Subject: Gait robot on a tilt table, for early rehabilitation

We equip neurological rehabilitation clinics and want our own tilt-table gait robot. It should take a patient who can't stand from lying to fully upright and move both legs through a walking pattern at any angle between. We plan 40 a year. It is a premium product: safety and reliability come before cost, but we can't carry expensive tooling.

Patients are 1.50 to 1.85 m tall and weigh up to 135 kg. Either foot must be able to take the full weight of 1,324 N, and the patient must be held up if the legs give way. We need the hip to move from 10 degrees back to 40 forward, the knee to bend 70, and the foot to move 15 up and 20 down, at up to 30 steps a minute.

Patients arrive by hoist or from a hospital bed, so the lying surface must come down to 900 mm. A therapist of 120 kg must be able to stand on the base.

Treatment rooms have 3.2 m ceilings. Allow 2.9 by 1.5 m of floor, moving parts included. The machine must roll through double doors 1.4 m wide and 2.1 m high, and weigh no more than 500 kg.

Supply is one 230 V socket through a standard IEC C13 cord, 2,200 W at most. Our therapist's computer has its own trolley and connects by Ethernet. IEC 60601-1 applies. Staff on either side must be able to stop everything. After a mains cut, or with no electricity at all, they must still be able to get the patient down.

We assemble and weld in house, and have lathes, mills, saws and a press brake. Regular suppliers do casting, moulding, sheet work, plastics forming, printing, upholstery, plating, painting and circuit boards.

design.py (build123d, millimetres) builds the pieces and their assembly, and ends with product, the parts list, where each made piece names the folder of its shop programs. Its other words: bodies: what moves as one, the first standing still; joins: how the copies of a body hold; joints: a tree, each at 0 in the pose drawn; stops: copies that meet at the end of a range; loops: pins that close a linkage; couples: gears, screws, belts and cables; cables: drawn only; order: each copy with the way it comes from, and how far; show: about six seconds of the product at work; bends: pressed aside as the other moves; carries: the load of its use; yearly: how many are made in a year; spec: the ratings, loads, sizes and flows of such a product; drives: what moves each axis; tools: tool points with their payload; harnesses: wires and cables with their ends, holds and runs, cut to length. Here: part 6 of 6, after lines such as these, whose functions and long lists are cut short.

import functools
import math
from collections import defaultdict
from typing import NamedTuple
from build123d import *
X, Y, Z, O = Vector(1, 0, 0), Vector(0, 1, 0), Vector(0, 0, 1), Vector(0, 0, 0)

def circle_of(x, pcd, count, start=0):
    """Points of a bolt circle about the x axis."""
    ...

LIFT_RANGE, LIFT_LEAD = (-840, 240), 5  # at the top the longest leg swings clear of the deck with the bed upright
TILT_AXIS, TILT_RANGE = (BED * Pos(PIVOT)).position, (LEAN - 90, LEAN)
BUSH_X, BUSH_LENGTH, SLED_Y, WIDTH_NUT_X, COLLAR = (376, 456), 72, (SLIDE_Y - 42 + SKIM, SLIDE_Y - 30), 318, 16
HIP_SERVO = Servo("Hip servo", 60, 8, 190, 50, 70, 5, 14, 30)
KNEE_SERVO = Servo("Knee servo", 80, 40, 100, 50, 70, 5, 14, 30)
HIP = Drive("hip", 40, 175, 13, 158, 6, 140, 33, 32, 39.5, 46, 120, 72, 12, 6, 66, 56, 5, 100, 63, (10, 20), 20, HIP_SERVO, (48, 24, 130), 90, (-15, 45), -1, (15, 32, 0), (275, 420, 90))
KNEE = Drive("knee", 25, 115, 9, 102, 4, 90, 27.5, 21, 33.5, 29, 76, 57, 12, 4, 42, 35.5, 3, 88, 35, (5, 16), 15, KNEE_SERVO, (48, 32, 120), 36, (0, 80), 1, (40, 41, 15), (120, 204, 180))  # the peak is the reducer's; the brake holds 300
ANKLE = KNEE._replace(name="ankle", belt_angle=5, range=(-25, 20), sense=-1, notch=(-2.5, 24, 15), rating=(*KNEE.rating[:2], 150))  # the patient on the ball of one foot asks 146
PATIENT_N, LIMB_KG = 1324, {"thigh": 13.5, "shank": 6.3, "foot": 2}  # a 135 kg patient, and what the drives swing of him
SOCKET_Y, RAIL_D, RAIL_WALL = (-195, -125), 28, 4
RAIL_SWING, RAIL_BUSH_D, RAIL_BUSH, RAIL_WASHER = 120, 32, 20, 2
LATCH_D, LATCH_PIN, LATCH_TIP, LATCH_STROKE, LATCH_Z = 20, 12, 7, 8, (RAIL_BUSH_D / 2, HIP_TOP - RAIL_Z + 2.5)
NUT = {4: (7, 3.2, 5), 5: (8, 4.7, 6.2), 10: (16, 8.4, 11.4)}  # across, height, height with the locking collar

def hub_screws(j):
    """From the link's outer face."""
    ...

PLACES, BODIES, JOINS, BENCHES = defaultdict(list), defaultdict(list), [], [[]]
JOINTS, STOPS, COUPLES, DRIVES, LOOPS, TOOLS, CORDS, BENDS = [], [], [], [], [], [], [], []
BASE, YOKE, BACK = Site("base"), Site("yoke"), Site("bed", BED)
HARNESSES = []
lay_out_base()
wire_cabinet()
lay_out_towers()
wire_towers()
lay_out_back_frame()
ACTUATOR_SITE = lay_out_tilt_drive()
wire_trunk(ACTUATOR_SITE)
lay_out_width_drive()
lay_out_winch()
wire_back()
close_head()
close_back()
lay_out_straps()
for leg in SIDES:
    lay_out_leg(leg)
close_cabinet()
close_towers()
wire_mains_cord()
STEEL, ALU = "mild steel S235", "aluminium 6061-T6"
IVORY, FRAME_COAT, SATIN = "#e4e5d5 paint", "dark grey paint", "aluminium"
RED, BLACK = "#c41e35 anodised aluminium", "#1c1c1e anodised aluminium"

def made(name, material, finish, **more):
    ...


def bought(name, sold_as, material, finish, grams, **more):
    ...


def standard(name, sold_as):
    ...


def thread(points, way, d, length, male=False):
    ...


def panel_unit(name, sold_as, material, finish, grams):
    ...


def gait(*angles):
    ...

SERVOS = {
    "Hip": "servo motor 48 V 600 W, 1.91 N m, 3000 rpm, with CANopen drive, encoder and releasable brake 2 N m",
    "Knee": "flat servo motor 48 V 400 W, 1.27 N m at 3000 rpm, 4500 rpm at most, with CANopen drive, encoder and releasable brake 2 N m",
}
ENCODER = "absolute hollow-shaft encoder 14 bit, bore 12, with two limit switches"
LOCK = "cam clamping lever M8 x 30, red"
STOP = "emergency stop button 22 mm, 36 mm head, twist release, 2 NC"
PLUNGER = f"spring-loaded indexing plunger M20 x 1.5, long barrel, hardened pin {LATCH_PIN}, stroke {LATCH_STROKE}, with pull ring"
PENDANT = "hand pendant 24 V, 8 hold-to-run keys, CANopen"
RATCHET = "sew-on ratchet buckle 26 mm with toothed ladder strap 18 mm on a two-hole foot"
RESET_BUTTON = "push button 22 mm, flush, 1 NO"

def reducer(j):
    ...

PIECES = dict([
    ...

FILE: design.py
    bought("Hip reducer output", reducer(HIP), "bearing steel", "bright steel", 1700, threads=thread(circle_of(-HIP.face, HIP.out_pcd, HIP.out_count), X, HIP.out_screw, HIP.out_screw + 3.5)),
    bought("Hip reducer input shaft", reducer(HIP), "alloy steel", "bright steel", 400, threads=thread(circle_of(HIP.end, HIP.in_pcd, 6), -X, HIP.in_screw, HIP.in_screw + 2)),
    bought("Hip torque flange", f"strain gauge torque flange {HIP.rating[1]} N m with lead", "alloy steel", "blackened steel", 1250, threads=thread([(-HIP.link, y, z) for _, y, z in hub_screws(HIP).points], X, HIP.out_screw, 14.5)),
    made("Hip stop ring", ALU, BLACK),
    made("Hip carrier", ALU, "aluminium"),
    bought("Hip servo", SERVOS["Hip"], "aluminium", "black paint", 2300, threads=thread(circle_of(0, HIP_SERVO.pcd, 4, 45), -X, HIP_SERVO.thread, 10)),
    bought("Hip servo shaft", SERVOS["Hip"], "steel", "bright steel", 70),
    bought("Hip reducer pulley", f"timing pulley HTD 5M, {HIP.teeth[0]} teeth, with pilot and holes for reducer {HIP.size}", "aluminium", "aluminium", 150),
    bought("Hip servo pulley", f"timing pulley HTD 5M, {HIP.teeth[1]} teeth, 15 mm belt, bore {HIP.servo.shaft} with keyway", "aluminium", "aluminium", 70, threads=thread([(13, HIP.servo.shaft / 2 + 2.3, 0)], Y, 4, 4.7)),
    bought("Hip belt", f"timing belt HTD 5M, 15 wide, endless, {HIP.teeth[2]} teeth", "rubber", "black rubber", 35, flexible=True),
    bought("Knee reducer housing", reducer(KNEE), "alloy steel", "blackened steel", 1428),
    bought("Knee reducer output", reducer(KNEE), "bearing steel", "bright steel", 420, threads=thread(circle_of(-KNEE.face, KNEE.out_pcd, KNEE.out_count), X, KNEE.out_screw, KNEE.out_screw + 3.5)),
    bought("Knee reducer input shaft", reducer(KNEE), "alloy steel", "bright steel", 200, threads=thread(circle_of(KNEE.end, KNEE.in_pcd, 6), -X, KNEE.in_screw, KNEE.in_screw + 2)),
    bought("Knee torque flange", f"strain gauge torque flange {KNEE.rating[1]} N m with lead", "alloy steel", "blackened steel", 470, threads=thread([(-KNEE.link, y, z) for _, y, z in hub_screws(KNEE).points], X, KNEE.out_screw, 7.5)),
    made("Knee stop ring", ALU, BLACK),
    made("Knee carrier", ALU, "aluminium"),
    bought("Knee servo", SERVOS["Knee"], "aluminium", "black paint", 1500, threads=thread(circle_of(0, KNEE_SERVO.pcd, 4, 45), -X, KNEE_SERVO.thread, 10)),
    bought("Knee servo shaft", SERVOS["Knee"], "steel", "bright steel", 70),
    bought("Knee reducer pulley", f"timing pulley HTD 5M, {KNEE.teeth[0]} teeth, with pilot and holes for reducer {KNEE.size}", "aluminium", "aluminium", 175),
    bought("Knee servo pulley", f"timing pulley HTD 5M, {KNEE.teeth[1]} teeth, 15 mm belt, bore {KNEE.servo.shaft} with keyway", "aluminium", "aluminium", 110, threads=thread([(13, KNEE.servo.shaft / 2 + 2.3, 0)], Y, 4, 4.7)),
    bought("Knee belt", f"timing belt HTD 5M, 15 wide, endless, {KNEE.teeth[2]} teeth", "rubber", "black rubber", 30, flexible=True),
    bought("Ankle reducer housing", reducer(ANKLE), "alloy steel", "blackened steel", 1428),
    bought("Ankle reducer output", reducer(ANKLE), "bearing steel", "bright steel", 420, threads=thread(circle_of(-ANKLE.face, ANKLE.out_pcd, ANKLE.out_count), X, ANKLE.out_screw, ANKLE.out_screw + 3.5)),
    bought("Ankle reducer input shaft", reducer(ANKLE), "alloy steel", "bright steel", 200, threads=thread(circle_of(ANKLE.end, ANKLE.in_pcd, 6), -X, ANKLE.in_screw, ANKLE.in_screw + 2)),
    bought("Ankle torque flange", f"strain gauge torque flange {ANKLE.rating[1]} N m with lead", "alloy steel", "blackened steel", 450, threads=thread([(-ANKLE.link, y, z) for _, y, z in hub_screws(ANKLE).points], X, ANKLE.out_screw, 7.5)),
    made("Ankle stop ring", ALU, BLACK),
    made("Ankle carrier", ALU, "aluminium"),
    bought("Ankle reducer pulley", f"timing pulley HTD 5M, {ANKLE.teeth[0]} teeth, with pilot and holes for reducer {ANKLE.size}", "aluminium", "aluminium", 175),
    bought("Ankle servo pulley", f"timing pulley HTD 5M, {ANKLE.teeth[1]} teeth, 15 mm belt, bore {ANKLE.servo.shaft} with keyway", "aluminium", "aluminium", 110, threads=thread([(13, ANKLE.servo.shaft / 2 + 2.3, 0)], Y, 4, 4.7)),
    bought("Ankle belt", f"timing belt HTD 5M, 15 wide, endless, {ANKLE.teeth[2]} teeth", "rubber", "black rubber", 30, flexible=True),
    made("Motor plate", ALU, "aluminium"),
    made("Stop dog", "structural steel S355", "blackened steel"),
    made("Hip stop dog", "structural steel S355", "blackened steel"),
    bought("Servo key", "parallel key DIN 6885 A 5 x 5 x 20", "steel C45", "bright steel", 4),
    made("Cable tube", "stainless steel 304", "stainless steel"),
    made("Hip cable tube", "stainless steel 304", "stainless steel"),
    made("Encoder bracket", "stainless steel 304", "stainless steel"),
    made("Hip encoder bracket", "stainless steel 304", "stainless steel"),
    bought("Joint encoder", ENCODER, "aluminium", "black paint", 25),
    bought("Joint encoder hub", ENCODER, "steel", "bright steel", 15, threads=thread([(18.5, 0, -6)], -Z, 3, 4)),
    made("Joint board", "FR4", "green"),
    made("Thigh link", "aluminium 7075-T6", SATIN),
    made("Shank link", "aluminium 7075-T6", SATIN),
    made("Thigh rod", "hardened shaft steel", "chrome"),
    made("Thigh stop sleeve", "stainless steel 304", "stainless steel"),
    made("Left knee outer cover", "ABS", IVORY),
    made("Right knee outer cover", "ABS", IVORY),
    made("Left knee inner cover", "ABS", IVORY),
    made("Right knee inner cover", "ABS", IVORY),
    made("Thigh cuff bracket", ALU, SATIN),
    made("Thigh cuff shell", "PA12", "black plastic"),
    made("Thigh cuff pad", "foam", "black fabric"),
    made("Thigh cuff strap", "fabric", "black fabric"),
    made("Shank rod", "hardened shaft steel", "chrome"),
    made("Shank stop sleeve", "stainless steel 304", "stainless steel"),
    made("Left ankle outer cover", "ABS", IVORY),
    made("Right ankle outer cover", "ABS", IVORY),
    made("Left ankle inner cover", "ABS", IVORY),
    made("Right ankle inner cover", "ABS", IVORY),
    made("Shank cuff bracket", ALU, SATIN),
    made("Shank cuff shell", "PA12", "black plastic"),
    made("Shank cuff pad", "foam", "black fabric"),
    made("Shank cuff strap", "fabric", "black fabric"),
    made("Rod cap", ALU, RED),
    made("Guide block", ALU, "aluminium"),
    bought("Length sensor", "optical distance sensor 5 to 200 mm, smooth barrel 12 x 56, 3.3 V, analogue, with lead", "stainless steel", "stainless steel", 18),
    bought("Slide liner", "wrapped PTFE-lined steel bush 20 x 23 x 25", "steel", "zinc steel", 18),
    bought("Length lock stud", LOCK, "stainless steel", "chrome", 55, threads=thread([X * -8], -X, 8, 22, True)),
    bought("Length lock lever", LOCK, "aluminium", RED, 50),
    bought("Grommet", "split rubber grommet, hole 22, panel 3, for cable 8", "rubber", "black rubber", 2),
    bought("Wide grommet", "split rubber grommet, hole 22, panel 3, for cable 10", "rubber", "black rubber", 2),
    made("Cuff arm", "aluminium 7075-T6", SATIN),
    made("Cuff rod", "hardened shaft steel", "chrome"),
    standard("Cuff insert", "INSERT M6x8"),
    bought("Strap loop", "welded wire loop for 72 mm strap", "stainless steel", "chrome", 3),
    made("Ankle link", "aluminium 7075-T6", SATIN),
    made("Footplate", "aluminium 7075-T6", SATIN),
    made("Foot damper", "rubber", "black rubber"),
    made("Sole plate", ALU, SATIN),
    made("Foot binding", "PA12", "black plastic"),
    standard("Binding insert", "INSERT M5x10"),
    made("Strap clamp", "stainless steel 304", "stainless steel"),
    made("Toe strap", "fabric", "black fabric"),
    made("Instep strap", "fabric", "black fabric"),
    bought("Ratchet buckle", RATCHET, "PA6", "black plastic", 18),
    bought("Toe ladder", RATCHET, "PA6", "black plastic", 5),
    bought("Instep ladder", RATCHET, "PA6", "black plastic", 7),
    made("Arm sled", STEEL, IVORY),
    made("Arm tube", STEEL, IVORY),
    made("Arm stub", STEEL, IVORY),
    made("Arm foot", STEEL, IVORY),
    made("Belt guard", "ABS", IVORY),
    made("Left arm cover", "PA12", IVORY),
    made("Right arm cover", "PA12", IVORY),
    made("Rail socket", ALU, "aluminium"),
    bought("Rail bush", "wrapped PTFE-lined steel bush 28 x 32 x 20", "steel", "zinc steel", 28),
    bought("Rail friction washer", "polyurethane friction washer 37 x 29 x 2", "rubber", "black rubber", 1),
    bought("Rail ring", "shaft collar DIN 705 A 28", "steel", "zinc steel", 115, threads=thread([(-RAIL_D / 2, 0, COLLAR / 2)], -X, 8, 8.5)),
    made("Rail cam", STEEL, "zinc steel"),
    bought("Rail latch barrel", PLUNGER, "stainless steel", "stainless steel", 190, threads=thread([Z * LATCH_Z[0]], Z, LATCH_D, 30, True)),
    bought("Rail latch pin", PLUNGER, "stainless steel", "stainless steel", 65),
    made("Left handrail", "stainless steel 304", "stainless steel"),
    made("Right handrail", "stainless steel 304", "stainless steel"),
    bought("Left rail grip", "foam grip tube 40 x 28, 600 long, one end closed", "foam", "black rubber", 60),
    bought("Right rail grip", "foam grip tube 40 x 28, 600 long, one end closed", "foam", "black rubber", 60),
    made("Rail collar", "PA12", IVORY),
    made("Shell cleat", "PA12", "white plastic"),
    made("Left hip outer shell", "ABS", IVORY),
    made("Right hip outer shell", "ABS", IVORY),
    made("Left hip inner shell", "ABS", IVORY),
    made("Right hip inner shell", "ABS", IVORY),
    bought("Emergency stop body", STOP, "PA6", "red plastic", 14, threads=thread([Z * -0.5], -Z, 22, 12.5, True)),
    bought("Emergency stop head", STOP, "PA6", "red plastic", 9),
    bought("Emergency stop nut", STOP, "PA6", "grey plastic", 4, threads=thread([O], Z, 22, 6)),
    bought("Emergency stop contacts", STOP, "PA6", "grey plastic", 28),
    made("Pendant bracket", "structural steel S355", IVORY),
    bought("Pendant", PENDANT, "ABS", "white plastic", 130),
    bought("Pendant magnet", "neodymium block magnet 40 x 15 x 3", "neodymium magnet", "nickel", 13),
    bought("Pendant keys", PENDANT, "PET", "#2c2e30 plastic", 8),
    bought("Tie mount", "adhesive cable tie mount 19 x 19", "PA6", "white plastic", 0.8),
    bought("Cord grommet", "split rubber grommet, hole 22, panel 3, for cable 5", "rubber", "grey rubber", 2),
    bought("Blanking grommet", "rubber membrane grommet, hole 22, panel 3", "rubber", "grey rubber", 2),
    made("Electrical panel", "aluminium 5052-H32", IVORY),
    made("Cabinet cover", "ABS V0", IVORY),
    bought("Hand crank", "reversible ratchet crank, radius 160, with hexagon pin 8, 40 N m", "alloy steel", "zinc steel", 230),
    bought("Crank clip", "screw-on snap clip for rod 10", "PA6", "black plastic", 1),
    panel_unit("Servo supply", "medical power supply 230 V to 48 V 2000 W, two means of patient protection", "aluminium", "aluminium", 2900),
    panel_unit("Logic supply", "dc converter 48 V to 24 V 150 W with input fuse", "aluminium", "aluminium", 350),
    panel_unit("Battery", "sealed high-rate lead battery 48 V 5 Ah, 75 A for 5 s, in a holder with terminals and 40 A fuse", "PA6 V0", "black plastic", 7000),
    panel_unit("Backup unit", "dc backup unit 48 V 40 A with charger, 15 minute timer and deep-discharge cut-off", "aluminium", "aluminium", 700),
    panel_unit("Contactor", "dc contactor 48 V 50 A, two poles and mirror contact, coil 24 V with suppressor", "PA6 V0", "grey plastic", 380),
    panel_unit("Safety relay", "two-channel safety relay 24 V with monitored reset", "PA6 V0", "yellow plastic", 200),
    panel_unit("Brake chopper", "brake chopper 54 V with resistor 200 W and thermal cut-out", "aluminium", "aluminium", 650),
    panel_unit("Drive breaker", "main switch and dc circuit breaker 80 V 40 A, two poles, rocker", "PA6 V0", "grey plastic", 230),
    panel_unit("Gateway", "CANopen to Ethernet gateway 24 V 2 W, RJ45 socket, 4 kV isolation", "aluminium", "aluminium", 120),
    bought("Reset button", RESET_BUTTON, "PA6", "blue plastic", 30, threads=thread([Z * -0.5], -Z, 22, 39.5, True)),
    bought("Reset button nut", RESET_BUTTON, "PA6", "grey plastic", 4, threads=thread([O], Z, 22, 6)),
    bought("Mains inlet", "IEC appliance inlet C14, 10 A, with switch, fuse and filter", "PA6", "black plastic", 70),
    bought("Fan", "fan 80 x 25, 24 V 2 W", "PBT", "black plastic", 80),
    made("Controller board", "FR4", "green"),
    made("Distribution board", "FR4", "green"),
    made("Board tray", STEEL, IVORY),
    standard("Earth stud", "ISO7380 M5x16"),
    bought("Frame stud", "earthing weld stud M5 x 12 with collar 12", "steel", "zinc steel", 5, threads=thread([Z * NUT[5][1]], Z, 5, 12, True)),
    standard("Nut M5", "ISO4032 M5"),
    standard("Lock nut M4", "ISO10511 M4"),
    standard("Lock nut M10", "ISO7040 M10"),
    bought("Rivet nut M5", "knurled blind rivet nut M5, flush head, sheet 0.5-3", "steel", "zinc steel", 2, threads=thread([O], Z, 5, 12)),
    bought("Rivet nut M6", "knurled blind rivet nut M6, flush head, sheet 0.5-3", "steel", "zinc steel", 4, threads=thread([O], Z, 6, 14)),
    standard("Button screw M4x6", "ISO7380 M4x6"),
    standard("Button screw M4x10", "ISO7380 M4x10"),
    standard("Button screw M5x12", "ISO7380 M5x12"),
    standard("Button screw M5x16", "ISO7380 M5x16"),
    standard("Button screw M5x20", "ISO7380 M5x20"),
    standard("Button screw M5x25", "ISO7380 M5x25"),
    standard("Button screw M6x12", "ISO7380 M6x12"),
    standard("Button screw M6x16", "ISO7380 M6x16"),
    standard("Button screw M8x25", "ISO7380 M8x25"),
    standard("Button screw M8x30", "ISO7380 M8x30"),
    standard("Button screw M8x55", "ISO7380 M8x55"),
    standard("Cap screw M3x6", "ISO4762 M3x6"),
    standard("Cap screw M3x8", "ISO4762 M3x8"),
    standard("Cap screw M3x16", "ISO4762 M3x16"),
    standard("Cap screw M4x16", "ISO4762 M4x16"),
    standard("Cap screw M4x20", "ISO4762 M4x20"),
    standard("Cap screw M4x25", "ISO4762 M4x25"),
    standard("Cap screw M4x35", "ISO4762 M4x35"),
    standard("Cap screw M5x12", "ISO4762 M5x12"),
    standard("Cap screw M5x16", "ISO4762 M5x16"),
    standard("Cap screw M5x20", "ISO4762 M5x20"),
    standard("Cap screw M6x14", "ISO4762 M6x14"),
    standard("Cap screw M6x16", "ISO4762 M6x16"),
    standard("Cap screw M6x20", "ISO4762 M6x20"),
    standard("Cap screw M6x25", "ISO4762 M6x25"),
    standard("Cap screw M6x30", "ISO4762 M6x30"),
    standard("Cap screw M6x35", "ISO4762 M6x35"),
    standard("Cap screw M6x60", "ISO4762 M6x60"),
    standard("Cap screw M8x16", "ISO4762 M8x16"),
    standard("Cap screw M8x20", "ISO4762 M8x20"),
    standard("Cap screw M8x25", "ISO4762 M8x25"),
    standard("Cap screw M8x30", "ISO4762 M8x30"),
    standard("Cap screw M8x55", "ISO4762 M8x55"),
    standard("Cap screw M8x90", "ISO4762 M8x90"),
    standard("Cap screw M8x140", "ISO4762 M8x140"),
    standard("Cap screw M10x30", "ISO4762 M10x30"),
    standard("Cap screw M12x25", "ISO4762 M12x25"),
    standard("Cap screw M12x30", "ISO4762 M12x30"),
    standard("Set screw M3x4", "ISO4026 M3x4"),
    standard("Set screw M4x5", "ISO4026 M4x5"),
    standard("Set screw M4x8", "ISO4026 M4x8"),
    standard("Set screw M6x6", "ISO4026 M6x6"),
    standard("Set screw M6x10", "ISO4026 M6x10"),
    standard("Set screw M8x8", "ISO4026 M8x8"),
    bought("Spring pin 4x28", "spring pin ISO 8752 4 x 28", "spring steel", "blackened steel", 2),
    bought("Spring pin 6x26", "spring pin ISO 8752 6 x 26", "spring steel", "blackened steel", 4),
    bought("Spring pin 6x30", "spring pin ISO 8752 6 x 30", "spring steel", "blackened steel", 4),
    bought("Spring pin 10x20", "spring pin ISO 8752 10 x 20", "spring steel", "blackened steel", 8),
    bought("Spring pin 10x45", "spring pin ISO 8752 10 x 45", "spring steel", "blackened steel", 18),
    bought("Standoff M3x6", "hexagon standoff M3 x 6, male and female", "steel", "zinc steel", 1, threads=thread([O], -Z, 3, 4.5, True) + thread([Z * 6], -Z, 3, 5)),
    bought("Standoff M3x36", "hexagon standoff M3 x 36, male and female", "steel", "zinc steel", 7, threads=thread([O], -Z, 3, 4.5, True) + thread([Z * 36], -Z, 3, 7.5)),
    bought("Standoff M4x15", "hexagon standoff M4 x 15, male and female", "steel", "zinc steel", 5, threads=thread([O], -Z, 4, 6, True) + thread([Z * 15], -Z, 4, 10)),
    bought("Standoff M4x50", "hexagon standoff M4 x 50, male and female", "steel", "zinc steel", 17, threads=thread([O], -Z, 4, 6, True) + thread([Z * 50], -Z, 4, 10)),
    bought("Standoff M4x85", "hexagon standoff M4 x 85, male and female", "steel", "zinc steel", 28, threads=thread([O], -Z, 4, 6, True) + thread([Z * 85], -Z, 4, 10)),
    bought("Standoff M5x14", "hexagon standoff M5 x 14, male and female", "steel", "zinc steel", 7, threads=thread([O], -Z, 5, 7.5, True) + thread([Z * 14], -Z, 5, 12.5)),
    bought("Standoff M5x45", "hexagon standoff M5 x 45, male and female", "steel", "zinc steel", 22, threads=thread([O], -Z, 5, 7.5, True) + thread([Z * 45], -Z, 5, 12.5)),
    bought("Standoff M5x54", "hexagon standoff M5 x 54, male and female", "steel", "zinc steel", 26, threads=thread([O], -Z, 5, 7.5, True) + thread([Z * 54], -Z, 5, 12.5)),
    bought("Standoff M5x82", "hexagon standoff M5 x 82, male and female", "steel", "zinc steel", 40, threads=thread([O], -Z, 5, 7.5, True) + thread([Z * 82], -Z, 5, 12.5)),
    bought("Standoff M5x99", "hexagon standoff M5 x 99, male and female", "steel", "zinc steel", 48, threads=thread([O], -Z, 5, 7.5, True) + thread([Z * 99], -Z, 5, 12.5)),
    bought("Standoff M5x112", "hexagon standoff M5 x 112, male and female", "steel", "zinc steel", 55, threads=thread([O], -Z, 5, 7.5, True) + thread([Z * 112], -Z, 5, 12.5)),
    bought("Standoff M5x119", "hexagon standoff M5 x 119, male and female", "steel", "zinc steel", 58, threads=thread([O], -Z, 5, 7.5, True) + thread([Z * 119], -Z, 5, 12.5)),
    bought("Standoff M5x160", "hexagon standoff M5 x 160, male and female", "steel", "zinc steel", 78, threads=thread([O], -Z, 5, 7.5, True) + thread([Z * 160], -Z, 5, 12.5)),
    bought("Standoff M5x183", "hexagon standoff M5 x 183, male and female", "steel", "zinc steel", 89, threads=thread([O], -Z, 5, 7.5, True) + thread([Z * 183], -Z, 5, 12.5)),
    standard("Tapping screw 2.9x6.5", "TAPPING 2.9x6.5"),
    standard("Tapping screw 4.2x13", "TAPPING 4.2x13"),
])

product = {
    "name": "Flexbot tilt-table gait rehabilitation robot",
    "yearly": 40,
    "pieces": PIECES,
    "bodies": BODIES,
    "joins": JOINS,
    "joints": JOINTS,
    "stops": STOPS,
    "loops": LOOPS,
    "couples": COUPLES,
    "drives": DRIVES,
    "tools": TOOLS,
    "harnesses": HARNESSES,
    "cables": CORDS,
    "order": BENCHES[0],
    "bends": BENDS,
    "carries": [{"on": ["Guide roller-1", "Guide roller-2"], "newtons": 1350}, {"on": ["Sole plate-1", "Sole plate-2"], "newtons": PATIENT_N}],
    "show": [
        {"move": {"tilt": TILT_RANGE[0], **gait(0, 0, 0, 0, 0, 0), "left rail latch": LATCH_STROKE, "right rail latch": LATCH_STROKE}, "seconds": 1.2},
        {"move": {"lift": -800, "left hip width": 50, "left handrail": RAIL_SWING, "right handrail": RAIL_SWING}, "seconds": 1},
        {"move": {"lift": LIFT_RANGE[1] - 10, "left hip width": 10, "left handrail": 0, "right handrail": 0}, "seconds": 1},
        {"move": {"left rail latch": 0, "right rail latch": 0}, "seconds": 0.2},
        {"move": {"tilt": TILT_RANGE[1]}, "seconds": 1.2},
        {"move": {**gait(25, 55, 5, -5, 5, 5), "harness take-up": 500}, "seconds": 0.6},
        {"move": gait(25, 5, 0, -12, 12, -15), "seconds": 0.5},
        {"move": gait(-5, 5, 5, 25, 55, 5), "seconds": 0.6},
        {"move": gait(-12, 12, -15, 25, 5, 0), "seconds": 0.5},
    ],
    "spec": {"grams": 371000, "volts": 230, "watts": 2200, "loads": [{"on": "Sole plate-1", "newtons": PATIENT_N, "way": -Z}]},  # the mass is an estimate
}
